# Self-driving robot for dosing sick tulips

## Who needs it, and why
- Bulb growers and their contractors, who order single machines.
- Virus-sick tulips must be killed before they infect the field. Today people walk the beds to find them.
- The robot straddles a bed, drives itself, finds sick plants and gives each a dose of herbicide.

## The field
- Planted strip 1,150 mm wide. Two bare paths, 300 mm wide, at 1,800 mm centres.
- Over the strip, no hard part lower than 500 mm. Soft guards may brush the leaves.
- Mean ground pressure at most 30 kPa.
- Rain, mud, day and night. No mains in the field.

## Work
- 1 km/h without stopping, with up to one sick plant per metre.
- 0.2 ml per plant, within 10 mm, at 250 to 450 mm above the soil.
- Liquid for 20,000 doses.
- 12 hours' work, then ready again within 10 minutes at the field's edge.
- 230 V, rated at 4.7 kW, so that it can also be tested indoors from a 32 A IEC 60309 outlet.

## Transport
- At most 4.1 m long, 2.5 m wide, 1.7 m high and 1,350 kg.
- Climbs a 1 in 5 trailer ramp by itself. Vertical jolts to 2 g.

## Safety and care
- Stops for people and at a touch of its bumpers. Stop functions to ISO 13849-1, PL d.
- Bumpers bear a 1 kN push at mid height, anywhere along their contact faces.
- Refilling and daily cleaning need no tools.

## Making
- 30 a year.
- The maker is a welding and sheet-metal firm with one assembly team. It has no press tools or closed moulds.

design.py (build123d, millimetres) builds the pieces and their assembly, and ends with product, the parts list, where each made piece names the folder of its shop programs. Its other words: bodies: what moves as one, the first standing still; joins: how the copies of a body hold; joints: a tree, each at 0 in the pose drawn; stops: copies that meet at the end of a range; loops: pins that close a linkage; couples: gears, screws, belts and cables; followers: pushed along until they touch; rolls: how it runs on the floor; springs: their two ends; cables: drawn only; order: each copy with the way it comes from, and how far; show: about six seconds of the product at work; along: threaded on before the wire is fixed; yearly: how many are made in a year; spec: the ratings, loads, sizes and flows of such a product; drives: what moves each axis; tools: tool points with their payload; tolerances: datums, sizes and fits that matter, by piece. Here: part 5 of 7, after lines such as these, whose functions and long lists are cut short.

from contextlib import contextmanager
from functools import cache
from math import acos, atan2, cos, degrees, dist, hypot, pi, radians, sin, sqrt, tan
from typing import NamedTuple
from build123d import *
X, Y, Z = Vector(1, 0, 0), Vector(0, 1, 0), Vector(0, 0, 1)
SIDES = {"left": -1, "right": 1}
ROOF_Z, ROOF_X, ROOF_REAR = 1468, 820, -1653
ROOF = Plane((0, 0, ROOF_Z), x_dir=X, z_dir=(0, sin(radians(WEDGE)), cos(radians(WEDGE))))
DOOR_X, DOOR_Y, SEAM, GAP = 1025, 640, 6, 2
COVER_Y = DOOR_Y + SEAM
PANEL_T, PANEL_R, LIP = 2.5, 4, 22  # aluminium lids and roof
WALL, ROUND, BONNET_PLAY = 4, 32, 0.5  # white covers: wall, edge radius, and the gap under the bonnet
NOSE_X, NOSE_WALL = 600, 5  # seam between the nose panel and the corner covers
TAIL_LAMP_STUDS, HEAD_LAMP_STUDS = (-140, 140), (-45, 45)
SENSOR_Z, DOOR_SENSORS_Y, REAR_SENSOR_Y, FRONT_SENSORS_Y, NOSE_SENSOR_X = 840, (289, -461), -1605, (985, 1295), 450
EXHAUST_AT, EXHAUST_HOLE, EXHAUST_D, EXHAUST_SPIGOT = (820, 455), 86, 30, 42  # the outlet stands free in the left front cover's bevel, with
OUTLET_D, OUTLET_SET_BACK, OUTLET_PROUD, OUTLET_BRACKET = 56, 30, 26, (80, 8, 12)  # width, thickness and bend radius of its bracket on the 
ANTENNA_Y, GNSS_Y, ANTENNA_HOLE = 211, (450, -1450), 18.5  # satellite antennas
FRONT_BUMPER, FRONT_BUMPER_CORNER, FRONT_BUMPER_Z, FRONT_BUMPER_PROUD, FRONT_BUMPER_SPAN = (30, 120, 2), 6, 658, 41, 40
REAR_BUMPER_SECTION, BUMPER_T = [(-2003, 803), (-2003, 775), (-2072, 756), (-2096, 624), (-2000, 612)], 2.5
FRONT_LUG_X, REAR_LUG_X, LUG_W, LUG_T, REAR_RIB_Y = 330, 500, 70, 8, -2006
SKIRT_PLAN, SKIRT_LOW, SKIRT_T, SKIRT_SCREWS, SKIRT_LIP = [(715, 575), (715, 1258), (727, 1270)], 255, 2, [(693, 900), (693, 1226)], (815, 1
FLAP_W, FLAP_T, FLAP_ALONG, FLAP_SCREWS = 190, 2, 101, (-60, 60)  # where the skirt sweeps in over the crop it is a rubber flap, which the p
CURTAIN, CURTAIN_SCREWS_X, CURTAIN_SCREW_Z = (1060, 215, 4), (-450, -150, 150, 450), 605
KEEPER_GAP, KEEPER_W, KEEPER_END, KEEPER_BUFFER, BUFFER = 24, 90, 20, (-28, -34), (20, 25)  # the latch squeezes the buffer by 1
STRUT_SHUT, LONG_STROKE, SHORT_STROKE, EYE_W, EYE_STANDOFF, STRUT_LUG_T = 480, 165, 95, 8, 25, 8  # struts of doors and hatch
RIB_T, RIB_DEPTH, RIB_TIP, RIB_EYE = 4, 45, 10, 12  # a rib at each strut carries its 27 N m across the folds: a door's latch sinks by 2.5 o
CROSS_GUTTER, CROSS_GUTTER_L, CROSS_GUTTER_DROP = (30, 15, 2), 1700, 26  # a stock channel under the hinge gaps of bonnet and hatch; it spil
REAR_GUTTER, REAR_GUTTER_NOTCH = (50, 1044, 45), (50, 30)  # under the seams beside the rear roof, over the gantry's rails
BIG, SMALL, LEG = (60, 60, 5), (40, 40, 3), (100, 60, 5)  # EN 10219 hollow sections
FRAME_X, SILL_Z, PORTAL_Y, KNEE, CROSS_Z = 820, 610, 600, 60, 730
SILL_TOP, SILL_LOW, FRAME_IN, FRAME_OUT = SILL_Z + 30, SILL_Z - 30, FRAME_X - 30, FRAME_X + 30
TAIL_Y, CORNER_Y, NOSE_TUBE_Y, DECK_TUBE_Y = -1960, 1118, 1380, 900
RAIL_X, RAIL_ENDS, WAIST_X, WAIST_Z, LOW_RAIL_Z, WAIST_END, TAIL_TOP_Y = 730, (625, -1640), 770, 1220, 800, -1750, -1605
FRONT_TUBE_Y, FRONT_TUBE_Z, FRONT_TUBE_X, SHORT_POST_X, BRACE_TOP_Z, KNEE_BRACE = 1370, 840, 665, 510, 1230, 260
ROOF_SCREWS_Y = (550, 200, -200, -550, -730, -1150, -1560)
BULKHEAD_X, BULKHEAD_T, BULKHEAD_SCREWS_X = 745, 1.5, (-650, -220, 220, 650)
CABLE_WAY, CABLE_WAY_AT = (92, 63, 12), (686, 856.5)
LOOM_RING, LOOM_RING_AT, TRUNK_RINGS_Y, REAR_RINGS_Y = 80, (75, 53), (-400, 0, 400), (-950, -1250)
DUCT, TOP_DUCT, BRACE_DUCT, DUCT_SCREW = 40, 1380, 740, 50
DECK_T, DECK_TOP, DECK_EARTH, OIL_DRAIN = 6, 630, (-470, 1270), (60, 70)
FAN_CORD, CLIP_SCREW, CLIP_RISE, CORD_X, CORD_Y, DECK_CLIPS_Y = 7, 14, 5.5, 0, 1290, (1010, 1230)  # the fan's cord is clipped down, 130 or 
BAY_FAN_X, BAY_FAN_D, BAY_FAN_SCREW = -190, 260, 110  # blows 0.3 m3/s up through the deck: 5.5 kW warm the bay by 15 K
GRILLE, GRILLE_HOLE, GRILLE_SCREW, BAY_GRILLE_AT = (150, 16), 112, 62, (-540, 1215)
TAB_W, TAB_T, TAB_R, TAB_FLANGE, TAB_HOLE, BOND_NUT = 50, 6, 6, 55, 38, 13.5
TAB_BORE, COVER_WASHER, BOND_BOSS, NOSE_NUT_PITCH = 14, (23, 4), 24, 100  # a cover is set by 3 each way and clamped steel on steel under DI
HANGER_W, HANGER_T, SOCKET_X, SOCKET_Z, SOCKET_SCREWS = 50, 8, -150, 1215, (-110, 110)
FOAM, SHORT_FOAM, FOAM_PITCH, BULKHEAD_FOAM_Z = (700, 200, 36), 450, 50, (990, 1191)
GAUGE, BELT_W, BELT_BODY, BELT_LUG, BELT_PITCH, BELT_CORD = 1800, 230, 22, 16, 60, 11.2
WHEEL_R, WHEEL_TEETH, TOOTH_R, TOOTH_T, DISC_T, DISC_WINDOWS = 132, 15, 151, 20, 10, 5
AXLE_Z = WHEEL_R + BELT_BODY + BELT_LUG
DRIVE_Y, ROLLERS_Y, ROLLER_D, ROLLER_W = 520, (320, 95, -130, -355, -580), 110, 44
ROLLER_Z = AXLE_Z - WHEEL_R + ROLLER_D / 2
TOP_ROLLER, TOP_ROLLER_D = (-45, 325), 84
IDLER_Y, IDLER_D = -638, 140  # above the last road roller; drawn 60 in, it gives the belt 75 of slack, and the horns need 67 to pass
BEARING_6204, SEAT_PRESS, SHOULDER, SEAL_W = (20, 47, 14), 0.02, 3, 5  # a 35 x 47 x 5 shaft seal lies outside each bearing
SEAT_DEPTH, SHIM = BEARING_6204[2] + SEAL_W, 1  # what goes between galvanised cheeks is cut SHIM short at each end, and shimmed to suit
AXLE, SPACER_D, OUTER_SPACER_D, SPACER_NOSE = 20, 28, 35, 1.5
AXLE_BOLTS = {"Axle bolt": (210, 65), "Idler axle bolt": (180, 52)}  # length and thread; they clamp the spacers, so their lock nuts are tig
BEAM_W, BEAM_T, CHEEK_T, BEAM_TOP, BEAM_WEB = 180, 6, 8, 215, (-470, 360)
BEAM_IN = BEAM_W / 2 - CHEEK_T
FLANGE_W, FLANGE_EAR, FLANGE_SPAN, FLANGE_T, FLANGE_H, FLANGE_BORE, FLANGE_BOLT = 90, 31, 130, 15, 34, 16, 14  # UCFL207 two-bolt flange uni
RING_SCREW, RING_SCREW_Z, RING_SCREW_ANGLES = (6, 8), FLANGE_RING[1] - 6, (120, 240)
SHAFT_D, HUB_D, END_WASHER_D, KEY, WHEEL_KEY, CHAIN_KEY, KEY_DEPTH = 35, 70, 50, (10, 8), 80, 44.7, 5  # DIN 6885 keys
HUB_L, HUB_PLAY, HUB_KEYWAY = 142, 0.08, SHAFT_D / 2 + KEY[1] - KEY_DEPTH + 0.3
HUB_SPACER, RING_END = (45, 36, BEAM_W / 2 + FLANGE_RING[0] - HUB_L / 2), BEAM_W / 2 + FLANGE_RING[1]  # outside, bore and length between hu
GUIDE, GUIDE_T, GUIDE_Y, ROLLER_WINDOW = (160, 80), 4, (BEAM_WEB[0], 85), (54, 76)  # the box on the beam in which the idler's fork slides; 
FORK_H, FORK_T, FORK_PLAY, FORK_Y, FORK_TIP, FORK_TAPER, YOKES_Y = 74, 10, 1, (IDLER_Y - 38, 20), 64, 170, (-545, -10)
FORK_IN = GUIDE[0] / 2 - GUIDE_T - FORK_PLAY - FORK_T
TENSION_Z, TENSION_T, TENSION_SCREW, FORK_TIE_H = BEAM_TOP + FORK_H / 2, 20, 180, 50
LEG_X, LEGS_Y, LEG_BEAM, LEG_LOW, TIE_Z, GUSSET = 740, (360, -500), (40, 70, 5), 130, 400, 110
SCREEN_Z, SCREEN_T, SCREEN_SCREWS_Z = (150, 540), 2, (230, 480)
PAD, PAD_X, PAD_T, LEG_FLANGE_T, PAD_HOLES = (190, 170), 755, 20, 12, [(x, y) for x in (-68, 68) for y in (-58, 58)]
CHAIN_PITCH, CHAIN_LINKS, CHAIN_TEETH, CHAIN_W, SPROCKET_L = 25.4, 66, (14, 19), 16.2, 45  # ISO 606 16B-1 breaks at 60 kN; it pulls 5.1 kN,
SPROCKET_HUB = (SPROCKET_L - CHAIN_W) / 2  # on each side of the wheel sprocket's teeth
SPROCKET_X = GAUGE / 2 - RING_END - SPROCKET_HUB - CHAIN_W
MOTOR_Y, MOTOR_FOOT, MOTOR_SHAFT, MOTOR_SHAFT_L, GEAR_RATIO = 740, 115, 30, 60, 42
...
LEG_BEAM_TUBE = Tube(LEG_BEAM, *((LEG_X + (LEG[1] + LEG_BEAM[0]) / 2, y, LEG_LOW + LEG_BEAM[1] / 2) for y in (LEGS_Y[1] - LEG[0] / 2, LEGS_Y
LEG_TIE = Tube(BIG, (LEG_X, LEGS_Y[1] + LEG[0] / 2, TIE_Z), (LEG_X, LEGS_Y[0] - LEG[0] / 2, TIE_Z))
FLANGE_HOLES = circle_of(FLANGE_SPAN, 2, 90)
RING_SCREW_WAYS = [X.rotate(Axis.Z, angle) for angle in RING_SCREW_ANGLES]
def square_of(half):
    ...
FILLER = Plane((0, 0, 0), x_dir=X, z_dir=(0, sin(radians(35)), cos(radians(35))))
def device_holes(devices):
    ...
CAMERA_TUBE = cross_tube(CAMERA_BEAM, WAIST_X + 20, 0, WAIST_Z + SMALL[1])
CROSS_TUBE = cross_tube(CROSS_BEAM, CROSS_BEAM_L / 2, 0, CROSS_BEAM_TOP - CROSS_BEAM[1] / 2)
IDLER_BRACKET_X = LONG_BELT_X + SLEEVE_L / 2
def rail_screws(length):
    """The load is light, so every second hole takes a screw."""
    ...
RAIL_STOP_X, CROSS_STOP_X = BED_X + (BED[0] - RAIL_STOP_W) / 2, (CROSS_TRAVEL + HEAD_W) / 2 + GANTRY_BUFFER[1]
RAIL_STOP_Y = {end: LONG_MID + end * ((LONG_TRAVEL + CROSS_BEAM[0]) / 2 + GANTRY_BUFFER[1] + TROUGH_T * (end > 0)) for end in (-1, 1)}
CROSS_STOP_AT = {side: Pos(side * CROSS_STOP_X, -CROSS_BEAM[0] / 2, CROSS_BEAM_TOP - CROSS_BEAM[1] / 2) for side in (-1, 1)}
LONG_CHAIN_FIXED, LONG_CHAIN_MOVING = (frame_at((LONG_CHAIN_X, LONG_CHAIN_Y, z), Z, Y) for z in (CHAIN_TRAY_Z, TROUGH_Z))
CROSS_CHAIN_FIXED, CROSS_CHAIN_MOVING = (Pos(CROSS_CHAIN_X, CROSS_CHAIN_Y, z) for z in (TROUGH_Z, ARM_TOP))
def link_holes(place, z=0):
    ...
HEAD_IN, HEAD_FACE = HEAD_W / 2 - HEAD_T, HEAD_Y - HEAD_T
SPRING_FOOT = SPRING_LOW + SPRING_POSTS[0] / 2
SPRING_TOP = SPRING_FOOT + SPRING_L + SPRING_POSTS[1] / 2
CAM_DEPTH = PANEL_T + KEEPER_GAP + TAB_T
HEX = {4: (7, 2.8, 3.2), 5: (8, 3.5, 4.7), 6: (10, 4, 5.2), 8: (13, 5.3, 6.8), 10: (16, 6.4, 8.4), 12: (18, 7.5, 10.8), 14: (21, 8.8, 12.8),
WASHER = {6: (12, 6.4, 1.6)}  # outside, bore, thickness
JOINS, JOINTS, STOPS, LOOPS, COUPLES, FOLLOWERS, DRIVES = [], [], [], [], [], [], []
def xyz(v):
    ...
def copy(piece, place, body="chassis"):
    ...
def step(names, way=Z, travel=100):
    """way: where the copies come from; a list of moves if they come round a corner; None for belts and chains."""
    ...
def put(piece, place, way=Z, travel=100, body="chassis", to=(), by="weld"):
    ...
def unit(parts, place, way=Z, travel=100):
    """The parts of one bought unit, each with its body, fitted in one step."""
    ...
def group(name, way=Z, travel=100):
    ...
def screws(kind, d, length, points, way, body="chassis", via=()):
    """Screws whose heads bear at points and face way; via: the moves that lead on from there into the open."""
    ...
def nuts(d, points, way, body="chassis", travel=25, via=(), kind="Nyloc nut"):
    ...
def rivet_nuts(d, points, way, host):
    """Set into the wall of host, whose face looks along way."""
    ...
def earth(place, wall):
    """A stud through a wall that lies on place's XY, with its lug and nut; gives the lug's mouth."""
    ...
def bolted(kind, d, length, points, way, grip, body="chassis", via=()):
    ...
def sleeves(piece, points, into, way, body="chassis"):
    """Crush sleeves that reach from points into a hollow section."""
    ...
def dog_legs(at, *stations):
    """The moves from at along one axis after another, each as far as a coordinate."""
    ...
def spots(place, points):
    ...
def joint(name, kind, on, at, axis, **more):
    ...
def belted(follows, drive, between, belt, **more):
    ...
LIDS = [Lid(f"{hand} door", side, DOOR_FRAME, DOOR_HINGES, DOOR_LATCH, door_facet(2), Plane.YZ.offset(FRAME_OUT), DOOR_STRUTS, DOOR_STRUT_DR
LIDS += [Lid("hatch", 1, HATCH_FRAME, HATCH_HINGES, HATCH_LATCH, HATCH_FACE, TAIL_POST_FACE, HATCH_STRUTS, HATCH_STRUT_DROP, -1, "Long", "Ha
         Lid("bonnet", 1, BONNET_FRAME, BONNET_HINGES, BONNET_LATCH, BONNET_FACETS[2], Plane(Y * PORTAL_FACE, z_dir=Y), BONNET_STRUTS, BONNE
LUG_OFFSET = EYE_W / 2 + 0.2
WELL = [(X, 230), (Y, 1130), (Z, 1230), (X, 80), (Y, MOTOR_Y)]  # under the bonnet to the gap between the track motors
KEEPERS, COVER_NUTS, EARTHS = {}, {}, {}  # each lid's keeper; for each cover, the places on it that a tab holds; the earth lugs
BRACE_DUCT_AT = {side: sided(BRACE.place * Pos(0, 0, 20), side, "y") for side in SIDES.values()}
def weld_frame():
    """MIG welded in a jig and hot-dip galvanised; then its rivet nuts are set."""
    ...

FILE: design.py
def fit_roller(name, piece, side, y, z, spacer_piece, bolt, wall, grip, way, bolt_way):
    """A roller on two bearings, clamped between spacers by its axle bolt; the seals are pressed in flush, and each wall takes a shim."""
    centre, half, length = Vector(side * GAUGE / 2, y, z), ROLLER_W / 2, AXLE_BOLTS[bolt][0]
    inner_ring, outer_ring, between = ("Bearing cone", "Bearing cup", "Cone spacer") if piece == "End roller" else ("Bearing inner ring", "Bearing outer ring", "Bearing spacer")
    with group(name, way, 300):
        wheel = put(piece, frame_at(centre, X), body=name)
        for s in (1, -1):
            inner, outer = unit([(inner_ring, "chassis"), (outer_ring, name)], frame_at(centre + X * s * (half - SEAT_DEPTH), X * s), X * s, 40)
            JOINS.append([outer, wheel, "press"])
            if s > 0:
                put(between, frame_at(centre + X * (SEAT_DEPTH - half), X), -X, 2 * half)
        for s in (1, -1):
            mouth = frame_at(centre + X * s * (half - SEAL_W), X * s)
            put("Roller seal", mouth, X * s, 20, name, [wheel], "press")
            put(spacer_piece, mouth, X * s, 20)
    step([copy("Axle shim", frame_at(centre + X * s * wall, -X * s)) for s in (1, -1)], way, 200)
    put(bolt, frame_at(centre + bolt_way * grip / 2, bolt_way), bolt_way, length + 2)
    nuts(AXLE, [centre - bolt_way * grip / 2], -bolt_way, travel=length - grip + 5)
    joint(name, "hinge", "chassis", centre, X)
    return wheel


def build_track(hand, side):
    """Beam, box and legs are MIG welded in a jig and hot-dip galvanised; so is the fork, which slides in greased."""
    out, mid, track = X * side, Pos(side * GAUGE / 2, 0, 0), f"{hand} track"
    web = put("Track web", mid * Pos(0, 0, BEAM_TOP))
    cheeks = {s: put("Track cheek", mid * Pos(s * (BEAM_IN + CHEEK_T / 2), 0, 0), X * s, to=[web]) for s in (1, -1)}
    guide = put("Fork guide", mid * Pos(0, 0, BEAM_TOP), to=[web])
    put("Tension plate", mid * Pos(0, GUIDE_Y[1], TENSION_Z), to=[guide, web])
    leg_beam = put("Leg beam", sided(LEG_BEAM_TUBE.place, side, "y"), -out, to=[cheeks[-side]])
    legs = [put("Leg", Pos(0, y, 0) * sided(LEG_TUBE.place, side, "y"), -out, to=[leg_beam]) for y in LEGS_Y]
    tie = put("Leg tie", sided(LEG_TIE.place, side, "y"), -out, to=legs)
    for leg, y, way in zip(legs, LEGS_Y, (-1, 1)):
        put("Gusset", frame_at((side * LEG_X, y + way * LEG[0] / 2, TIE_Z + 30), Z, X * way), -out, to=[leg, tie])
        put("Leg flange", Pos(side * PAD_X, y, LEG_TOP), to=[leg])
    for leg, y in zip(legs, LEGS_Y):
        rivet_nuts(6, [(side * (LEG_X - LEG[1] / 2), y, z) for z in SCREEN_SCREWS_Z], -out, leg)
    with group(f"{hand} fork", -Y, 700):
        yokes = step([copy("Yoke", mid * Pos(0, y, TENSION_Z)) for y in YOKES_Y])
        for s in (1, -1):
            put("Fork plate", mid * sided(Pos(FORK_IN + FORK_T / 2, IDLER_Y, TENSION_Z), s, "z"), X * s, to=yokes)
    nuts(AXLE, [point(mid, 0, GUIDE_Y[1] + TENSION_T, TENSION_Z)], Y, kind="Nut")
    screws("Bolt", AXLE, TENSION_SCREW, [point(mid, 0, YOKES_Y[1] + TENSION_T + TENSION_SCREW, TENSION_Z)], Y)
    wheels = {f"{hand} roller {k + 1}": fit_roller(f"{hand} roller {k + 1}", "End roller" if y == ROLLERS_Y[-1] else "Road roller", side, y, ROLLER_Z, "Roller spacer", "Axle bolt", BEAM_IN, BEAM_W, -Z, -out)
              for k, y in enumerate(ROLLERS_Y)}
    wheels[f"{hand} top roller"] = fit_roller(f"{hand} top roller", "Top roller", side, *TOP_ROLLER, "Roller spacer", "Axle bolt", BEAM_IN, BEAM_W, Z, out)
    wheels[f"{hand} idler"] = fit_roller(f"{hand} idler", "Idler", side, IDLER_Y, TENSION_Z, "Idler spacer", "Idler axle bolt", FORK_IN, 2 * (FORK_IN + FORK_T), -Y, out)

    axle = frame_at(point(mid, 0, DRIVE_Y, AXLE_Z), out, Z)
    with group(f"{hand} drive wheel", Y, 300):
        hub = put("Drive hub", axle, body=track)
        teeth = put("Tooth ring", axle * Pos(0, 0, -TOOTH_T / 2), out, 120, track)
        for s in (1, -1):  # clamped flat on the ring; MIG welded round the hub outside, and to the ring round each window
            disc = put("Drive disc", frame_at(point(axle, 0, 0, s * TOOTH_T / 2), out * s, Z), out * s, 100, track, [hub, teeth])
    flange = {s: frame_at(point(axle, 0, 0, s * BEAM_W / 2), out * s, Z) for s in (1, -1)}
    bearing = [("Flange housing", "chassis"), ("Flange insert", track)]
    with group(f"{hand} drive shaft", out, 360):
        put("Drive shaft", axle, body=track)
        put("Wheel key", axle * Pos(SHAFT_D / 2 - KEY_DEPTH, 0, 0), Z, 30, track)
    put("Hub spacer", axle * Pos(0, 0, -HUB_L / 2 - HUB_SPACER[2]), -out, 140, track)
    for s in (1, -1):
        unit(bearing, flange[s], out * s, 140)
    for s in (1, -1):
        bolted("Bolt", FLANGE_BOLT, 45, spots(flange[s], [(*p, FLANGE_T) for p in FLANGE_HOLES]), out * s, FLANGE_T + CHEEK_T, via=[Z * 150])
    put("Sprocket key", axle * Pos(SHAFT_D / 2 - KEY_DEPTH, 0, -RING_END), Z, 30, track)
    sprocket_copy = fit_sprocket("Wheel sprocket", Vector(side * SPROCKET_X, DRIVE_Y, AXLE_Z), out, -out, track, SPROCKET_HUB)
    for s in (-1, 1):  # tightened last, with the flange bolts and the end screw tight, so that neither bearing is preloaded
        for way in RING_SCREW_WAYS:
            top = flange[s] * frame_at(Z * RING_SCREW_Z + way * (SHAFT_D / 2 + RING_SCREW[1]), way)
            screws("Set screw", *RING_SCREW, [top.position], Plane(top).z_dir, track)
    belt = put("Track belt", mid, None)
    put("Light screen", Pos(side * (LEG_X - LEG[1] / 2 - SCREEN_T / 2), 0, 0), -out)
    screws("Button screw", 6, 16, [(side * (LEG_X - LEG[1] / 2 - SCREEN_T), y, z) for y in LEGS_Y for z in SCREEN_SCREWS_Z], -out)
    joint(track, "hinge", "chassis", axle.position, X)
    for name, wheel in wheels.items():
        belted(name, track, [wheel, disc], belt)
    return sprocket_copy, disc


def fit_sprocket(piece, at, out, way, body, reach):
    """Keyed, and clamped by a washer and a screw in the shaft's end, reach beyond its toothed face."""
    name = put(piece, frame_at(at, out, Z), way, 70, body)
    put("End washer", frame_at(at + way * reach, way), way, 30, body)
    put("Shaft screw", frame_at(at + way * (reach + BEAM_T), way), way, 32, body)
    return name


def fit_track_drive(hand, side, wheel_sprocket):
    """The gearmotor stands on four jack bolts, which tension the chain."""
    place, motor, out = sided(Pos(SPROCKET_X, MOTOR_Y, MOTOR_Z), side, "y"), f"{hand} motor", X * side
    feet = lambda z: [Vector(p.X, p.Y, z) for p in spots(place, [(*f, 0) for f in MOTOR_FEET])]
    screws("Bolt", 12, 100, feet(CRADLE_Z), -Z)
    nuts(12, feet(CRADLE_Z + CRADLE_T), Z, travel=100, kind="Nut")
    nuts(12, feet(MOTOR_Z - MOTOR_FOOT - HEX[12][2]), Z, travel=75, kind="Nut")
    with group(f"{hand} gearmotor", Z, 200):
        case, _, shaft = unit([("Gearbox", "chassis"), ("Track motor", "chassis"), ("Gearbox shaft", motor)], place)
        pinion = fit_sprocket("Motor sprocket", place.position, out, out, motor, MOTOR_SHAFT_L + 1)
    nuts(12, feet(MOTOR_Z - MOTOR_FOOT + 18), Z, travel=45)
    chain = put("Chain", Pos(side * (SPROCKET_X + CHAIN_W / 2), 0, 0), None)
    joint(motor, "hinge", "chassis", place.position, X)
    belted(motor, f"{hand} track", [pinion, wheel_sprocket], chain)
    # 1.1 kW at 1420 rpm is 7.4 N m; through 42:1 and the 19:14 chain that is 390 N m at 25 rpm, or 0.37 m/s.
    DRIVES.append({"joint": f"{hand} track", "by": [case, shaft], "rated": 390, "peak": 620, "speed": 150, "brake": True})


GENSET = Pos(0, GENSET_Y, DECK_TOP + MOUNT_H)
BAY_FAN = Pos(BAY_FAN_X, GENSET_Y, DECK_TOP - DECK_T)
TANK = frame_at((TANK_X, PORTAL_FACE + HANGER_T, TANK_Z), Y, -X)
TANK_FACE = TANK * Pos(0, 0, TANK_BACK_T + TANK_L + TANK_T)
SOCKETS = Pos(SOCKET_X, PORTAL_FACE + HANGER_T, SOCKET_Z)
VESSEL_TOP = Pos(*VESSEL_AT, DECK_TOP + VESSEL_H + GASKET_SEAT + LID_T)
TRAY_TOP = Pos(BATTERY_X, FRONT_TUBE_Y, FRONT_TUBE_Z + 20 + TRAY_T)
BATTERY_AT = TRAY_TOP * Pos(0, 0, BATTERY_SEAT)
TOP_DUCT_AT = frame_at((0, PORTAL_Y + 8, PORTAL_TOP[1] - BIG[1]), -Z, X)


def fit_bulkhead():
    put("Top duct", TOP_DUCT_AT, -Z, 60)
    screws("Button screw", 5, 16, spots(TOP_DUCT_AT, [(s * (TOP_DUCT / 2 - DUCT_SCREW), 0, 2) for s in (-1, 0, 1)]), -Z, via=[-Z * 50])
    with group("bulkhead", [-Y * 115, -Z * 900]):
        bulkhead = put("Bulkhead", Pos(0, PORTAL_BACK, 0))
        for side in SIDES.values():
            put("Grommet", frame_at((side * CABLE_WAY_AT[0], PORTAL_BACK - BULKHEAD_T, CABLE_WAY_AT[1]), -Y, X), -Y, 20, to=[bulkhead], by="glue")
            for z in BULKHEAD_FOAM_Z:
                piece, w = ("Short foam", SHORT_FOAM) if (side, z) == (-1, BULKHEAD_FOAM_Z[1]) else ("Foam", FOAM[0])
                put(piece, frame_at((side * (w + 1) / 2, PORTAL_BACK, z), Y, X), Y, 20, to=[bulkhead], by="glue")
        grille = frame_at((BAY_GRILLE_AT[0], PORTAL_BACK, BAY_GRILLE_AT[1]), Y, -X)
        put("Vent grille", grille, Y, 30)
        bolted("Button screw", 4, 25, spots(grille, [(-s * GRILLE_SCREW, s * GRILLE_SCREW, GRILLE[1]) for s in (-1, 1)]), Y, GRILLE[1] + BULKHEAD_T)
    screws("Button screw", 6, 16, [(x, PORTAL_BACK - BULKHEAD_T, z) for x in BULKHEAD_SCREWS_X for z in (CROSS_Z, FRONT_TOP.a[2])], -Y)

def fit_front_bay():
    EARTHS["deck"] = earth(Pos(*DECK_EARTH, DECK_TOP - DECK_T) * Rot(0, 0, -90), DECK_T)
    feet = lambda z: spots(GENSET, [(*p, z) for p in GENSET_FEET])
    step([copy("Engine mount", Pos(p)) for p in feet(-MOUNT_H)], Z, 40)
    nuts(10, feet(-MOUNT_H - DECK_T), -Z)
    put("Bay fan", BAY_FAN, -Z)
    screws("Button screw", 6, 10, spots(BAY_FAN, [(*p, -3) for p in square_of(BAY_FAN_SCREW)]), -Z)
    step([copy("Cord clip", place) for place in CORD_CLIPS], Z, 30)
    screws("Button screw", 5, 14, [point(place, CLIP_SCREW, 0, 1.5) for place in CORD_CLIPS], Z)
    with group("silencer", [Z * 60, X * 250, Z * 700]):
        put("Heat shield", Pos(SHIELD_X, 0, 0))
        put("Silencer", Location(), -Z, 200)
        screws("Bolt", 8, 16, [(*p, SHIELD_TOP + SHIELD_T) for p in SILENCER_SCREWS], Z)
    screws("Button screw", 6, 10, [(*p, DECK_TOP + SHIELD_T) for p in SHIELD_SCREWS], Z, via=[Z * 160, X * 300, Z * 700])
    unit([(piece, "chassis") for piece in GENSET_PARTS], GENSET, [Z * 110, -Y * 80, Z * 130, -Y * 90, Z * 600])
    for foot in feet(20):
        nuts(10, [foot], Z, travel=20, via=[Y * (60 if foot.Y > GENSET_Y else -60)])
    for place in BRACE_DUCT_AT.values():
        put("Brace duct", place, Plane(place).z_dir, 60)
        screws("Button screw", 5, 16, spots(place, [(s * (BRACE_DUCT / 2 - DUCT_SCREW), 0, 2) for s in (-1, 1)]), Plane(place).z_dir)
    with group("fuel tank", Y, 200):
        back = put("Tank back", TANK)
        shell = put("Tank shell", TANK * Pos(0, 0, TANK_BACK_T), Y, to=[back])  # TIG, leak tested
        front = put("Tank front", TANK_FACE * Pos(0, 0, -TANK_T), Y, to=[shell])
        put("Filler neck", TANK_FACE * Pos(0, FILLER_V), Y, to=[front])
        put("Fuel cock", TANK_FACE * Pos(0, OUTLET_V), Y, to=[front])
        put("Tank breather", TANK_FACE * Pos(*BREATHER_AT), Y, to=[front])
        put("Filler cap", TANK_FACE * Pos(0, FILLER_V), Plane(TANK_FACE * Location(FILLER)).z_dir, 40)
    screws("Bolt", 8, 12, spots(TANK, [(0, s * TANK_EAR, TANK_BACK_T) for s in (-1, 1)]), Y)
    step([copy("Socket box", SOCKETS), copy("Large socket", SOCKETS * Pos(-20, 116, 34)), *(copy("Small socket", SOCKETS * Pos(x, 116, -52)) for x in (60, -10))], Y)
    screws("Button screw", 8, 12, spots(SOCKETS, [(0, 4, z) for z in SOCKET_SCREWS]), Y)
    for s in (-1, 1):
        for place in (Pos(0, s * MAT[1], 0), frame_at((0, s * (BATTERY[1] / 2 + BATTERY_SEAT), TRAY_T + 1 + MAT[1] / 2), -Y * s, X)):
            put("Battery mat", TRAY_TOP * place, to=["Battery tray-1"], by="glue")
    battery = put("Battery", BATTERY_AT)
    put("Battery strap", TRAY_TOP * Pos(0, STRAP_Y, 0), Z, 200)
    screws("Button screw", 6, 16, spots(TRAY_TOP, [(s * STRAP_SCREW, STRAP_Y, STRAP_T) for s in (-1, 1)]), Z)
    put("Battery fuse", BATTERY_AT * Pos(*BATTERY_POST), Z, 20, to=[battery], by="clamp")
    put("Pump", Pos(*PUMP_AT, DECK_TOP))
    screws("Button screw", 5, 12, [(PUMP_AT[0], PUMP_AT[1] + y, DECK_TOP + 5) for y in PUMP_FEET], Z, via=[Z * 90, X * 200])
    for piece, at, half in (("Dosing vessel", VESSEL_AT, VESSEL_FEET), ("Filter column", COLUMN_AT, COLUMN_FEET)):
        put(piece, Pos(*at, DECK_TOP))
        screws("Cap screw", 6, 16, [(at[0] + x, at[1] + y, DECK_TOP + 10) for x, y in square_of(half)], Z)
    put("Lid gasket", Pos(*VESSEL_AT, DECK_TOP + VESSEL_H))
    with group("vessel lid", Z, DIP_TUBE + 5):
        lid = put("Vessel lid", VESSEL_TOP * Pos(0, 0, -LID_T))
        put("Vessel neck", VESSEL_TOP * Pos(*NECK_AT), to=[lid])
        put("Vessel cap", VESSEL_TOP * Pos(*NECK_AT), Z, 20)
        valve = unit([("Ball valve", "chassis"), ("Valve lever", "vessel valve")], VESSEL_TOP * Pos(*LID_PORTS[0]), Z, DIP_TUBE + 5)
        put("Return valve", VESSEL_TOP * Pos(*LID_PORTS[1]), Z, 20)
    screws("Bolt", 8, 30, spots(VESSEL_TOP, circle_of(LID_PCD, 6)), Z)
    joint("vessel valve", "hinge", "chassis", point(VESSEL_TOP, *LID_PORTS[0], 42), Z, range=[0, 90], holds_by=valve)
    STOPS.extend({"joint": "vessel valve", "at": end, "between": valve} for end in (0, 90))


GENSET_PARTS = ("Engine", "Engine cowl", "Air filter", "Fan cover", "Alternator", "Alternator flange", "Alternator shield", "Alternator cap")
CABINET_AT = {side: frame_at((side * (WAIST_X + 20), 0, CABINET_Z), X * side, Y * side) for side in SIDES.values()}
CABINET_LID_AT = {side: frame_at(point(place, 0, 0, CABINET[2] + LID_GAP + CABINET_T), -X * side, Y) for side, place in CABINET_AT.items()}


def fit_cabinet(kind, side, devices):
    """The mounting plate is wired on the bench, and goes into its enclosure."""
    place, out, (w, h, d), t = CABINET_AT[side], X * side, CABINET, CABINET_T
    fixings = [Vector(side * (WAIST_X + 20), s * CABINET_SCREW_Y, z) for s in (-1, 1) for z in (LOW_RAIL_Z, WAIST_Z)]
    sleeves("Rail sleeve", fixings, -out, out)
    with group(f"{kind.lower()} cabinet", out, 300):
        put("Cabinet", place)
        for u in ENTRIES_U:
            put("Cable entry", place * Pos(u, ENTRY_V, -5), -out, 30)
            screws("Button screw", 4, 16, spots(place, [(u + s * ENTRY_SCREW, ENTRY_V, -5) for s in (-1, 1)]), -out)
        for piece, end, height, length in (("Cabinet fan", 1, CABINET_FAN_H, 50), ("Vent grille", -1, GRILLE[1], 25)):
            way = Y * side * end
            put(piece, frame_at(point(place, end * w / 2, DEVICE_V, d / 2), way, Z.cross(way)), way, 40)
            screws("Cap screw", 4, length, spots(place, [(end * (w / 2 + height), DEVICE_V + s * GRILLE_SCREW, d / 2 + s * GRILLE_SCREW) for s in (-1, 1)]), way)
        with group(f"{kind.lower()} plate", out, d + 20):
            plate = put(f"{kind} plate", place)
            rivet_nuts(4, spots(place, [(*p, PLATE_TOP) for p in device_holes(devices)]), out, plate)
            for name, (_, _, _, places) in devices.items():
                step([copy(name, place * Pos(u, DEVICE_V, PLATE_TOP)) for u in places], out, d)
            screws("Button screw", 4, 12, spots(place, [(*p, PLATE_TOP + 2) for p in device_holes(devices)]), out)
            if devices is CONTROL_DEVICES:
                board = place * Pos(*BOARD_AT, PLATE_TOP)
                JOINS.extend([post, plate, "press"] for post in step([copy(f"Standoff M3x{BOARD_POST + t}", board * Pos(*p, -t)) for p in BOARD_HOLES], -out, 20))
                put("Output board", board * Pos(0, 0, BOARD_POST), out, d)
                screws("Cap screw", 3, 6, spots(board, [(*p, BOARD_POST + BOARD_T) for p in BOARD_HOLES]), out)
            else:
                EARTHS["cabinet"] = earth(place * Pos(*EARTH_AT, PLATE_TOP - t), t)
        screws("Button screw", 6, 12, spots(place, [(*p, PLATE_TOP) for p in PLATE_SCREWS]), out)
    bolted("Bolt", 8, 55, [p + out * t for p in fixings], out, SMALL[0] + t, via=[-out * 200])
    with group(f"{kind.lower()} lid", out, 60):
        lid = put(f"{kind} lid", CABINET_LID_AT[side])
        put("Cabinet seal", CABINET_LID_AT[side] * Pos(0, 0, t), -out, 30, to=[lid], by="glue")
        if devices is POWER_DEVICES:
            EARTHS["lid"] = earth(CABINET_LID_AT[side] * Pos(*LID_EARTH), t)
    screws("Button screw", 5, 14, spots(CABINET_LID_AT[side], LID_SCREWS), out)


def fit_detection_bay():
    z = CAMERA_TUBE.a[2]
    for into in (-Z, Z):
        sleeves("Rail sleeve", [(s * WAIST_X, 0, z - 20) for s in (-1, 1)], into, Z)
    put("Camera beam", CAMERA_TUBE.place, [Z * 40, X * 1700])
    sleeves("Camera sleeve", [(x + dx, 20, z) for x in CAMERAS_X for dx in CAMERA_SCREWS], -Y, Y)
    bolted("Bolt", 8, 90, [(s * WAIST_X, 0, z + 20) for s in (-1, 1)], Z, 80)
    step([copy("Detection camera", Pos(x, 20, z)) for x in CAMERAS_X], -Z, 700)
    screws("Cap screw", 6, 50, [(x + dx, -20, z) for x in CAMERAS_X for dx in CAMERA_SCREWS], -Y)
    step([copy("Light bar", Pos(0, y, WAIST_Z - 20)) for y in LAMPS_Y], [-Z * 60, X * 1700])
    for s in SIDES.values():
        screws("Button screw", 6, 16, [(s * WAIST_X, y, WAIST_Z - 23) for y in LAMPS_Y], -Z, via=[-Z * 40, X * s * 500])


def fit_loom_rings():
    for s in SIDES.values():
        for points, out, toward in (([(s * (WAIST_X - 20), y, LOW_RAIL_Z) for y in TRUNK_RINGS_Y], -X * s, Z), ([(s * WAIST_X, y, WAIST_Z - 20) for y in REAR_RINGS_Y], -Z, X * s)):
            via = [-X * s * 200, -Z * 1200]
            step([copy("Loom ring", frame_at(p, out, toward)) for p in points], [out * 30, *via])
            screws("Button screw", 6, 16, [Vector(p) + out * 2 for p in points], out, via=[Y * 30, *via])


HEAD = Pos(HEAD_AT, BEAM_AT, 0)
HOLDER_AT = HEAD * Pos(0, HOLDER_Y - HOLDER[1] / 2, HOLDER_Z)
VALVE_AT = HOLDER_AT * Pos(0, 0, -HOLDER[2] / 2)
NEEDLE_TIP = point(VALVE_AT, 0, 0, -64 - NEEDLE_L)
LONG_SERVO, CROSS_SERVO = frame_at((SERVO_X, SHAFT_Y, SHAFT_Z), -X, -Y), Pos(CROSS_PULLEY_X, BEAM_AT, CROSS_BEAM_TOP + BRIDGE_H)


def set_screw(place, z, seat, body):
    """In a hub along the Z of place; its tip bears on the shaft's dimple or flat, seat from the axis."""
    screws("Set screw", 5, 10, [point(place, 0, seat + 10, z)], Plane(place).y_dir, body)


def fit_rail(size, place, length, body, moving, screw):
    step([copy(f"{size} rail", place, body), copy(f"{size} block", place, moving)])
    screws("Cap screw", 4, screw, spots(place, [(x, 0, RAIL_H - 5.3) for x in rail_screws(length)]), Z, body, [Z * 30])


def fit_rail_stop(side, end):
    place = frame_at((side * RAIL_STOP_X, RAIL_STOP_Y[end], BED_TOP), Z, Y * end)
    put("Rail stop", place)
    screws("Cap screw", 8, 20, spots(place, [(x, 0, STOP_T) for x in RAIL_STOP_SCREWS]), Z)
    return put("Gantry buffer", frame_at(point(place, 0, 0, RAIL_STOP_RISE), -Y * end), -Y * end, 30)


def fit_cross_stop(hand, side, beam):
    place, (off, rise) = beam * CROSS_STOP_AT[side], CROSS_STOP_BUFFER
    put(f"{hand.title()} cross stop", place, -Y, body="lengthwise")
    screws("Button screw", 5, 14, spots(place, [(side * x, -STOP_T, z) for x, z in CROSS_STOP_SCREWS]), -Y, "lengthwise")
    return put("Gantry buffer", frame_at(point(place, 0, -off, rise), -X * side), -X * side, 30, "lengthwise")


def fit_gantry():
    buffers, idlers, pulleys, clamps = {}, {}, {}, {}
    for hand, s in SIDES.items():
        step([copy("Bed shim", sided(Pos(BED_X, y, SILL_TOP + BED_PAD[2]), s, "y")) for y in BED_PADS_Y])
        put("Rail bed", sided(Pos(BED_X, 0, BED_TOP - BED[1] / 2), s, "z"))
        screws("Cap screw", 8, 20, [(s * BED_SCREW_X, y + dy, SILL_TOP) for y in BED_PADS_Y for dy in BED_SCREWS], -Z)
        fit_rail("Long" if s > 0 else "Floating", frame_at((s * LONG_RAIL_X, LONG_MID, BED_TOP), Z, Y), LONG_RAIL_L, "chassis", "lengthwise", 20)
        buffers[s] = [fit_rail_stop(s, end) for end in (-1, 1)]
        put("Idler bracket", sided(Pos(IDLER_BRACKET_X, LONG_IDLER_Y, BED_TOP), s, "y"))
        screws("Cap screw", 6, 14, [(s * LONG_RAIL_X, LONG_IDLER_Y + y, BED_TOP + BRIDGE_T) for y in IDLER_SCREWS], Z)
        at = Vector(s * LONG_BELT_X, LONG_IDLER_Y, SHAFT_Z)
        idlers[s] = unit([("Idler sleeve", "chassis"), ("Idler pulley", f"{hand} belt idler")], frame_at(at, X))[1]
        screws("Cap screw", 8, 45, [at - X * s * SLEEVE_L / 2], -X * s, via=[-X * s * 150])
        nuts(8, [at + X * s * (SLEEVE_L / 2 + BRIDGE_T)], X * s, travel=15)
        joint(f"{hand} belt idler", "hinge", "chassis", at, X)
    long_servo = unit([("Long servo", "chassis"), ("Long servo shaft", "line shaft")], LONG_SERVO, -X)
    screws("Cap screw", 5, 16, spots(LONG_SERVO, [(*p, -SERVO_PLATE_T) for p in SERVO_HOLES]), X)
    with group("line shaft", [X * 55, Z * 100]):
        shaft = put("Line shaft", Pos(0, SHAFT_Y, SHAFT_Z), body="line shaft")
        for s in SIDES.values():
            place = frame_at((s * LONG_BELT_X, SHAFT_Y, SHAFT_Z), -X * s, -Y * s)
            pulleys[s] = put("Long pulley", place, X * s, 160, "line shaft")
            set_screw(place, HUB_SCREW_Z, LINE_SHAFT_D / 2 - DIMPLE[1], "line shaft")
            pillow = sided(Pos(LONG_RAIL_X, SHAFT_Y, BED_TOP), s, "y")
            unit([("Pillow housing", "chassis"), ("Pillow insert", "line shaft")], pillow, X * s)
            screws("Set screw", 5, 6, [point(pillow, -15.5, 0, BLOCK_H + LINE_SHAFT_D / 2 + 6)], Z, "line shaft")
        coupling = put("Shaft coupling", Pos(COUPLING_X, SHAFT_Y, SHAFT_Z), -X, 30, "line shaft", [shaft], "clamp")
    JOINS.append([coupling, long_servo[1], "clamp"])
    screws("Cap screw", 8, 20, [(s * LONG_RAIL_X, SHAFT_Y + y, BED_TOP + 10) for s in (-1, 1) for y in PILLOW_HOLES], Z)
    joint("line shaft", "hinge", "chassis", (0, SHAFT_Y, SHAFT_Z), X)
    for hand, s in SIDES.items():
        put("Beam foot", sided(Pos(FOOT_X, BEAM_AT, SHAFT_Z), s, "y"), body="lengthwise")
        screws("Cap screw", 4, 25, [(s * LONG_RAIL_X + a, BEAM_AT + b, SHAFT_Z + FOOT_SEAT) for a, b in BLOCK_HOLES], Z, "lengthwise", [Z * 40, -X * s * 150])
        place = frame_at((s * (FOOT_X - FOOT[0] / 2), BEAM_AT, SHAFT_Z), -X * s, -Y * s)
        clamps[s] = put("Belt clamp", place, -X * s, 50, "lengthwise")
        screws("Cap screw", 4, 35, spots(place, [(x, CLAMP_HOLE, 24) for x in CLAMP_SCREWS]), -X * s, "lengthwise", [-X * s * 150])
        belt = put("Long belt", frame_at((s * LONG_BELT_X, (SHAFT_Y + LONG_IDLER_Y) / 2, SHAFT_Z), X, Y), None)
        belted(f"{hand} belt idler", "line shaft", [idlers[s], pulleys[s]], belt)
    belted("line shaft", "lengthwise", [pulleys[1], clamps[1]], belt, ratio=-PULLEY_RATIO)

    beam = Pos(0, BEAM_AT, 0)
    sleeves("Beam sleeve", [(s * x, BEAM_AT, SHAFT_Z + FOOT[2]) for s in (-1, 1) for x in BEAM_BOLTS_X], Z, Z, "lengthwise")
    with group("cross beam"):
        tube = put("Cross beam", beam * CROSS_TUBE.place, body="lengthwise")
        fit_rail("Cross", beam * Pos(0, 0, CROSS_BEAM_TOP), CROSS_RAIL_L, "lengthwise", "cross", 16)
        cross_buffers = [fit_cross_stop(hand, s, beam) for hand, s in SIDES.items()]
        at = Vector(-CROSS_PULLEY_X, BEAM_AT, CROSS_BELT_Z)
        sleeves("Axle sleeve", [at - Z * SLEEVE_L / 2], -Z, Z, "lengthwise")
        idler = unit([("Idler sleeve", "lengthwise"), ("Idler pulley", "cross idler")], Pos(at))[1]
        bolted("Cap screw", 8, 120, [at + Z * SLEEVE_L / 2], Z, SLEEVE_L + CROSS_BEAM[1], "lengthwise")
        trough = put("Cable trough", beam, Y, body="lengthwise")
        screws("Button screw", 5, 10, spots(beam, [(x, CROSS_BEAM[0] / 2 + TROUGH_T, SIDE_SCREW_Z) for x in TROUGH_SCREWS_X]), Y, "lengthwise")
    with group("cross servo"):
        put("Servo bridge", CROSS_SERVO * Pos(0, 0, -BRIDGE_H), body="lengthwise")
        cross_servo = unit([("Cross servo", "lengthwise"), ("Cross servo shaft", "cross pulley")], CROSS_SERVO)
        screws("Cap screw", 5, 12, spots(CROSS_SERVO, [(*p, -BRIDGE_T) for p in SERVO_HOLES]), -Z, "lengthwise")
        place = Pos(CROSS_PULLEY_X, BEAM_AT, CROSS_BELT_Z)
        cross_pulley = put("Cross pulley", place, -Z, 60, "cross pulley")
        set_screw(place, HUB_SCREW_Z, 6, "cross pulley")
    screws("Cap screw", 6, 100, [(s * x, BEAM_AT, CROSS_BEAM_TOP + (s > 0) * BRIDGE_T) for s in (-1, 1) for x in BEAM_BOLTS_X], Z, "lengthwise")
    with group("head", [Z * 12, -Y * 80, Z * 300]):
        clamp, needle_motor, holder, needle_stop, absorber, cheeks = build_head()
    screws("Cap screw", 4, 14, spots(HEAD, [(*p, CARRIAGE_Z + CARRIAGE_T) for p in BLOCK_HOLES]), Z, "cross")
    put("Cable arm", HEAD, Y, body="cross")
    screws("Button screw", 5, 12, spots(HEAD, [(x, HEAD_Y + BRIDGE_T, ARM_SCREW_Z) for x in ARM_SCREWS]), Y, "cross")
    for piece, at_end, floor, body in (("Long chain end", Pos(0, LONG_MID, 0) * LONG_CHAIN_FIXED, CHAIN_TRAY_T, "chassis"), ("Long chain end", beam * LONG_CHAIN_MOVING, TROUGH_T, "lengthwise"),
                                       ("Cross chain end", beam * CROSS_CHAIN_FIXED, TROUGH_T, "lengthwise"), ("Cross chain end", HEAD * CROSS_CHAIN_MOVING, BRIDGE_T, "cross")):
        put(piece, at_end, Z, 40, body)
        bolted("Button screw", 5, 16, link_holes(at_end, 4), Z, 4 + floor, body)
    belt = put("Cross belt", beam * Pos(0, 0, CROSS_BELT_Z), None, body="lengthwise")

    long_range, cross_range = [LONG_MID - BEAM_AT + s * LONG_TRAVEL / 2 for s in (-1, 1)], [s * CROSS_TRAVEL / 2 - HEAD_AT for s in (-1, 1)]
    joint("lengthwise", "slide", "chassis", (0, BEAM_AT, SHAFT_Z), Y, range=long_range)
    joint("cross", "slide", "lengthwise", point(HEAD, 0, 0, CARRIAGE_Z), X, range=cross_range)
    joint("needle", "slide", "cross", HOLDER_AT.position, -Z, range=[0, NEEDLE_TRAVEL])
    joint("absorber", "slide", "cross", point(HOLDER_AT, 0, 0, HOLDER[2] / 2), -Z, range=[0, ABSORBER_STROKE])
    FOLLOWERS.append({"joint": "absorber", "between": [absorber[1], holder], "toward": 1})
    joint("cross pulley", "hinge", "lengthwise", place.position, Z)
    joint("cross idler", "hinge", "lengthwise", at, Z)
    belted("cross pulley", "cross", [cross_pulley, clamp], belt, ratio=PULLEY_RATIO)
    belted("cross idler", "cross pulley", [idler, cross_pulley], belt)
    for name, ends, strikers, stops in (("lengthwise", long_range, (tube, trough), buffers[1]), ("cross", cross_range, cheeks, cross_buffers)):
        STOPS.extend({"joint": name, "at": end, "between": [striker, stop]} for end, striker, stop in zip(ends, strikers, stops))
    STOPS.extend([{"joint": "needle", "at": 0, "between": [holder, absorber[0]]}, {"joint": "needle", "at": NEEDLE_TRAVEL, "between": needle_stop}])
    STOPS.extend({"joint": "absorber", "at": end, "between": absorber} for end in (0, ABSORBER_STROKE))
    # 1.27 N m through 5:1, and 0.64 N m through 3:1, on pulleys of 150 mm a turn.
    DRIVES.extend([{"joint": "lengthwise", "by": long_servo, "rated": 240, "peak": 700, "speed": 1000},
                   {"joint": "cross", "by": cross_servo, "rated": 72, "peak": 210, "speed": 1500},
                   {"joint": "needle", "by": needle_motor, "rated": 25, "peak": 67, "speed": 1000}])


def build_head():
    at = lambda points: spots(HEAD, points)
    put("Head back", HEAD, body="cross")
    put("Carriage", HEAD * Pos(0, 0, CARRIAGE_Z), Y, body="cross")
    screws("Button screw", 5, 20, at([(x, HEAD_FACE, CARRIAGE_Z + CARRIAGE_T / 2) for x in CARRIAGE_SCREWS]), -Y, "cross")
    place = HEAD * frame_at((0, 0, CARRIAGE_Z), -Z, X)
    clamp = put("Belt clamp", place, -Z, 40, "cross")
    screws("Cap screw", 4, 30, spots(place, [(x, CLAMP_HOLE, 24) for x in CLAMP_SCREWS]), -Z, "cross")
    motor = step([copy("Needle stator", HEAD * Pos(MOTOR_U, ROD_Y, 0), "cross"), copy("Needle slider", HOLDER_AT * Pos(MOTOR_U, 0, HOLDER[2] / 2), "needle")], -Y)
    screws("Cap screw", 4, 16, at([(MOTOR_U, HEAD_Y, z) for z in STATOR_SCREWS_Z]), Y, "cross")
    guide = step([copy("Needle block", HEAD * Pos(GUIDE_U, HEAD_FACE, GUIDE_Z), "cross"), copy("Needle rail", HEAD * Pos(GUIDE_U, HEAD_FACE, HOLDER_Z), "needle")], -Y)
    screws("Cap screw", 3, 10, at([(GUIDE_U + a, HEAD_Y - SPOT_FACE[1], GUIDE_Z + b) for a, b in GUIDE_HOLES]), Y, "cross")
    with group("shock absorber", -Y):
        mount, half = HEAD * Pos(0, ROD_Y, ABSORBER_MOUNT_Z), ABSORBER_MOUNT[2] / 2
        put("Absorber mount", mount, body="cross")
        absorber = unit([("Shock absorber", "cross"), ("Absorber plunger", "absorber")], HOLDER_AT * Pos(0, 0, HOLDER[2] / 2), -Z)
        for way in (Z, -Z):
            put("Lock nut M12", frame_at(mount.position + way * half, way, X), way, 30, "cross")
    screws("Cap screw", 5, 16, at([(0, HEAD_Y, ABSORBER_MOUNT_Z + z) for z in ABSORBER_SCREWS]), Y, "cross")
    put("Head camera", HEAD * Pos(0, HEAD_Y, 0), Y, 60, "cross")
    screws("Cap screw", 4, 14, at([(0, HEAD_FACE, z) for z in HEAD_CAMERA_Z]), -Y, "cross")
    holder = put("Needle holder", HOLDER_AT, -Y, body="needle")
    screws("Cap screw", 4, 30, spots(HOLDER_AT, [(GUIDE_U, -HOLDER[1] / 2, z) for z in HOLDER_SCREWS]), -Y, "needle")
    screws("Cap screw", 5, 50, [point(VALVE_AT, MOTOR_U, 0, 0)], -Z, "needle")
    put("Dosing valve", VALVE_AT, -Z, 40, "needle")
    hub = put("Needle hub", VALVE_AT * Pos(0, 0, -50), -Z, 30, "needle")
    put("Needle", VALVE_AT * Pos(0, 0, -64), -Z, 30, "needle", [hub], "glue")
    for d, length, y, z, body in ((SPRING_POSTS[0], 50, HOLDER_Y - HOLDER[1], SPRING_LOW, "needle"), (SPRING_POSTS[1], 80, HEAD_FACE, SPRING_TOP, "cross")):
        nuts(d, at([(0, y, z)]), -Y, body, kind="Nut")
        screws("Cap screw", d, length, at([(0, SPRING_Y - SPRING_D / 2 - 1, z)]), -Y, body)
    put("Return spring", HEAD * Pos(0, SPRING_Y, SPRING_FOOT), X, SPRING_D / 2 + 4, "cross")
    cheeks = []
    for s in (-1, 1):
        cheeks.append(put("Head cheek", HEAD * Pos(s * (HEAD_W - HEAD_T) / 2, 0, 0), X * s, 40, "cross"))
        screws("Cap screw", 4, 16, at([(s * HEAD_W / 2, HEAD_Y - HEAD_T / 2, z) for z in CHEEK_SCREWS_Z]), X * s, "cross")
    return clamp, motor, holder, guide, absorber, cheeks


def fit_through(piece, place, d, wall, body="chassis"):
    """A threaded fitting through a panel, with its nut behind."""
    out = Plane(place).z_dir
    put(piece, place, out, 50, body)
    put(f"Lock nut M{d}", place * Pos(0, 0, -wall - 4), -out, 50, body)


def fit_cover(piece, key, side, way, fittings, lamp=None):
    place, wall, sag = (Location(NOSE_FRAME), NOSE_WALL, 0.04) if key == "nose" else (Location(), WALL, 0)  # flat nuts bridge the nose's curve
    with group(f"{key} cover", way, 500):
        cover = put(piece, place)
        for face in COVER_NUTS[key]:
            put("Bonded nut", frame_at(point(face, 0, 0, -WALL - sag), -Plane(face).z_dir), -Plane(face).z_dir, 30, to=[cover], by="glue")
        for fitting, place, d in fittings:
            fit_through(fitting, place, d, wall + sag)
        if lamp:
            place = sided(lamp[1], side)
            put(lamp[0], place, Plane(place).z_dir, 50)
            inward = -Plane(place).z_dir
            step([copy("Washer M6", frame_at(p, inward)) for p in spots(place, [(0, v, -WALL) for v in lamp[2]])], inward, 25)
            nuts(6, spots(place, [(0, v, -WALL - WASHER[6][2]) for v in lamp[2]]), inward)
    for face in COVER_NUTS[key]:
        at, back = point(face, 0, 0, -WALL - BOND_NUT - TAB_T), -Plane(face).z_dir
        via = {"nose": [back * 60, Z * 40], "rear": dog_legs(at, (X, side * 550), (Y, -1550)),
               "front": [Z.cross(back) * -side * 45, *dog_legs(at, (Z, 830 if at.Z < 830 else 1180), (X, side * (690 if at.Y < GENSET_Y and at.Z < 830 else 640)))]}
        put("Cover washer", frame_at(at, back), [back * 18, *via[key.split()[-1]]])
        screws("Bolt", 8, 20, [at + back * COVER_WASHER[1]], back, via=via[key.split()[-1]])

def fit_guards_and_roof():
    for hand, s in SIDES.items():
        put(f"{hand.title()} skirt", Location(), -Z)
        screws("Button screw", 6, 16, [(s * x, y, SILL_LOW - SKIRT_T) for x, y in SKIRT_SCREWS], -Z)
        put("Lane radar", sided(RADAR, s), -Z)
        screws("Button screw", 6, 16, [across(point(RADAR, *p, -4), s) for p in RADAR_SCREWS], -Z)
        put("Lane radar", sided(TAIL_RADAR, s), -Z)
        screws("Button screw", 6, 12, [across(point(TAIL_RADAR, *p, -4), s) for p in RADAR_SCREWS], -Z)
        flap, out = sided(FLAP, s), across(Plane(FLAP).y_dir, s)
        put("Skirt flap", flap, out)
        put("Flap strip", flap * Pos(0, FLAP_T), out)
        screws("Button screw", 6, 20, spots(flap, [(x, FLAP_T + SKIRT_T, 0) for x in FLAP_SCREWS]), out)
    y = NOSE_TUBE_Y + 30
    put("Curtain", Pos(0, y, CURTAIN_SCREW_Z), Y)
    put("Curtain strip", Pos(0, y + CURTAIN[2], CURTAIN_SCREW_Z), Y)
    screws("Button screw", 6, 20, [(x, y + CURTAIN[2] + SKIRT_T, CURTAIN_SCREW_Z) for x in CURTAIN_SCREWS_X], Y)
    lugs = [Vector(s * x, y, SILL_TOP) for x, y in ((FRONT_LUG_X, NOSE_TUBE_Y), (REAR_LUG_X, TAIL_Y)) for s in (-1, 1)]
    for pair in (lugs[:2], lugs[2:]):
        sleeves("Bumper sleeve", pair, -Z, Z)
    with group("front bumper", Y, 200):
        bar = put("Front bumper", BUMPER_AT)
        for s in (-1, 1):
            put("Front bumper lug", sided(Pos(FRONT_LUG_X, NOSE_TUBE_Y, SILL_TOP + LUG_T / 2), s, "z"), -Y, to=[bar])
        for s in (-1, 1):
            radial = Y.rotate(Axis.Z, s * FRONT_BUMPER_SPAN / 2)
            put("Bumper cap", frame_at(NOSE_CENTRE + radial * BUMPER_R + Z * FRONT_BUMPER_Z, Z.cross(radial) * s, radial), Z.cross(radial) * s, 15, to=[bar])
        for s in (-1, 1):
            corner = sided(BUMPER_AT * on_bumper(WRAP_ANGLE), s, "z")
            out = Plane(corner).y_dir
            elbow = put("Bumper corner", corner, out, to=[bar])
            put("Corner contact pad", corner, out, to=[elbow], by="glue")
        put("Front contact pad", BUMPER_AT, Y, to=[bar], by="glue")
    with group("rear bumper", -Y, 200):
        bar = put("Rear bumper", Location())
        for s in (-1, 1):
            lug = put("Rear bumper lug", Pos(s * REAR_LUG_X, TAIL_Y, SILL_TOP + LUG_T / 2), Y, 200, to=[bar])
            for edge in (-1, 1):
                put("Rear bumper rib", Pos(s * REAR_LUG_X + edge * (LUG_W + BUMPER_T) / 2, 0, 0), Y, 200, to=[bar, lug])
            put("Rear bumper end", Pos(s * (ROOF_X - GAP - BUMPER_T / 2), 0, 0), X * s, to=[bar])
        put("Rear contact pad", REAR_FACE, Plane(REAR_FACE).z_dir, to=[bar], by="glue")
    for pair in (lugs[:2], lugs[2:]):
        screws("Bolt", 10, 80, [p + Z * LUG_T for p in pair], Z, via=[Z * 80])
        nuts(10, [p - Z * BIG[1] for p in pair], -Z)
    roof = Location(ROOF)
    for piece, end, edge, gutter_piece, middle, antennas in (
            ("Front roof", 1, DOOR_Y, "Gutter", 0, [("Stub antenna", ANTENNA_Y), ("Satellite antenna", GNSS_Y[0])]),
            ("Rear roof", -1, ROOF_REAR + GAP, "Rear gutter", -COVER_Y - REAR_GUTTER[1] / 2, [("Satellite antenna", GNSS_Y[1])])):
        with group(piece.lower(), ROOF.z_dir):
            panel = put(piece, roof)
            put("Cross gutter", roof * Pos(0, edge + end * (CROSS_GUTTER[0] / 2 - PANEL_T - CROSS_GUTTER[2]), -CROSS_GUTTER_DROP), [-ROOF.y_dir * end * 5, -ROOF.z_dir * 40], to=[panel], by="glue")
            for s in SIDES.values():
                put(gutter_piece, sided(roof * Pos(0, middle), s, "y"), [-X * s * 5, -ROOF.z_dir * 50], to=[panel], by="glue")
            for antenna, y in antennas:
                fit_through(antenna, roof * Pos(0, y, 0), 18, PANEL_T)
    screws("Button screw", 6, 16, spots(roof, [(s * RAIL_X, y, 0) for s in (-1, 1) for y in ROOF_SCREWS_Y]), ROOF.z_dir)


def fit_covers():
    sensor = lambda place, side=1: ("Ultrasonic sensor", sided(place, side), 18)
    fit_cover("Nose panel", "nose", 1, [Z * 35, Y * 500], [*(sensor(on_nose(s * NOSE_SENSOR_X, SENSOR_Z)) for s in (-1, 1)), ("Front stop button", FRONT_STOP, 22)])
    for hand, s in SIDES.items():
        rear = [("Start button", START_BUTTON, 22), ("Key switch", KEY_SWITCH, 22)] if s > 0 else []
        fit_cover(f"{hand.title()} front cover", f"{hand} front", s, across(SIDE_WAY, s),
                  [sensor(p, s) for p in FRONT_SENSORS], ("Head lamp", HEAD_LAMP * Rot(0, 0, 90), HEAD_LAMP_STUDS))
        fit_cover(f"{hand.title()} rear cover", f"{hand} rear", s, X * s,
                  [sensor(REAR_SENSOR, s), sensor(TAIL_SENSOR, s), ("Tail stop button", sided(TAIL_STOP, s), 22), *rear], ("Tail lamp", TAIL_LAMP, TAIL_LAMP_STUDS))
    out = Plane(OUTLET).z_dir
    put("Exhaust outlet", OUTLET, out)
    put(f"Lock nut M{OUTLET_D}", OUTLET * Pos(0, 0, -OUTLET_BRACKET[1] - 4), [-out * (EXHAUST_SPIGOT - OUTLET_BRACKET[1] + 2), X * 60, -Z * 300])


def hang_lid(lid):
    """Two or three hinges, two gas struts, and a quarter-turn latch that draws the lid onto a rubber buffer."""
    name, frame, latch = lid.name, sided(lid.frame, lid.side, "z"), sided(lid.latch, lid.side)
    out, axis, face, turn = Plane(latch).z_dir, Plane(frame).z_dir, lid.here(lid.face.z_dir), f"{lid.name} latch"
    leaf_screws = lambda leaf: [point(p, 0, 0, 3) for p in hinge_holes(frame, lid.hinges, leaf)]
    buffer = put("Buffer", latch * Pos(*KEEPER_BUFFER, -PANEL_T - KEEPER_GAP), out, 30)
    for k, (low, high, aside) in enumerate(lid.eyes()):
        tube, rod, way = f"{name} strut {k + 1}", f"{name} rod {k + 1}", (high - low).normalized()
        strut = unit([(f"{lid.size} strut tube", tube), (f"{lid.size} strut rod", rod)], frame_at(low, aside, way), face, 200)
        put("Strut pin", frame_at(low + aside * LUG_OFFSET, -aside), [-aside * 22, face * 100])
        joint(tube, "hinge", "chassis", low, axis)
        joint(rod, "slide", tube, high, way, range=[0, LONG_STROKE if lid.size == "Long" else SHORT_STROKE])
        LOOPS.append({"between": [rod, name], "at": xyz(high), "axis": xyz(axis)})
    with group(name, (out + ROOF.z_dir * 0.3).normalized(), 400):
        panel = put(name.capitalize(), Location(), body=name)
        for low, high, aside in lid.eyes():
            along = Plane(frame).to_local_coords(high + aside * (LUG_OFFSET + STRUT_LUG_T + RIB_T / 2)).Z
            ribs = [put(lid.rib, frame * Pos(0, 0, along), -face, 100, name, [panel])] if lid.rib else []
            put("Lid lug", frame_at(high + aside * (LUG_OFFSET + STRUT_LUG_T / 2), aside, -face), -face, 60, name, [panel, *ribs])
        for place in DOOR_SENSORS if "door" in name else ():
            fit_through("Ultrasonic sensor", sided(place, lid.side), 18, PANEL_T, name)
        for plane, along in zip(BONNET_SEAT[1:], (130, 160)) if name == "bonnet" else ():
            put("Foam", frame_at(plane.from_local_coords((0, along, BONNET_PLAY)), -plane.z_dir, X), -plane.z_dir, 60, name, [panel], "glue")
        put("Switch actuator", frame_at(point(lid.switch, 0, 0, KEEPER_GAP), -out), -out, 30, name, [panel], "glue")
        unit([("Latch body", name), ("Latch handle", turn)], latch, out, 60)
        put("Lock nut M22", latch * Pos(0, 0, -PANEL_T - 4), -out, 50, name)
        for w in lid.hinges:
            unit([("Fixed leaf", "chassis"), ("Moving leaf", name)], frame * Pos(0, 0, w), ROOF.z_dir, 40)
        bolted("Button screw", 5, 14, leaf_screws(1), ROOF.z_dir, PANEL_T + 3, name)
    bolted("Button screw", 5, 14, leaf_screws(-1), ROOF.z_dir, PANEL_T + 3, via=[-ROOF.y_dir * 90] * (name == "bonnet"))
    for low, high, aside in lid.eyes():
        inward = -X if high.X > 0 else X
        via = {"bonnet": dog_legs(high - aside * 22, *WELL[2:]), "hatch": [Y * 200, inward * 400]}.get(name, [Z * 120, -aside * 80, inward * 500])
        put("Strut pin", frame_at(high + aside * LUG_OFFSET, -aside), [-aside * 22, *via], body=name)
    via = dog_legs(point(latch, 0, 0, -CAM_DEPTH - 12), *WELL) if name == "bonnet" else [Plane(latch).x_dir * -200, -out * 450]
    cam = put("Latch cam", latch, [-out * 8, *via], body=turn)
    screws("Button screw", 5, 12, [point(latch, 0, 0, -CAM_DEPTH - 4)], -out, turn, via)
    joint(name, "hinge", "chassis", frame.position, axis, range=[0, lid.opening()], after={turn: -90}, holds_by=strut)
    joint(turn, "hinge", name, latch.position, out, range=[-90, 0], holds_by=[cam, KEEPERS[name]])
    STOPS.extend([{"joint": name, "at": 0, "between": [panel, buffer]}, {"joint": name, "at": lid.opening(), "between": strut}])


weld_frame()
fit_bulkhead()
fit_loom_rings()
WHEELS = []
for hand, side in SIDES.items():
    with group(f"{hand} track unit", -Z, 300):
        wheel_sprocket, drive_disc = build_track(hand, side)
    screws("Bolt", 16, 30, [(side * PAD_X + x, leg + y, LEG_TOP) for leg in LEGS_Y for x, y in PAD_HOLES], -Z)
    fit_track_drive(hand, side, wheel_sprocket)
    WHEELS.append([f"{hand} track", drive_disc])
fit_front_bay()
fit_gantry()
fit_detection_bay()
fit_cabinet("Power", -1, POWER_DEVICES)
fit_cabinet("Control", 1, CONTROL_DEVICES)
for each in LIDS:
    fit_through("Guard switch", each.switch, 18, TAB_T)
fit_guards_and_roof()
for each in LIDS[:-1]:
    hang_lid(each)
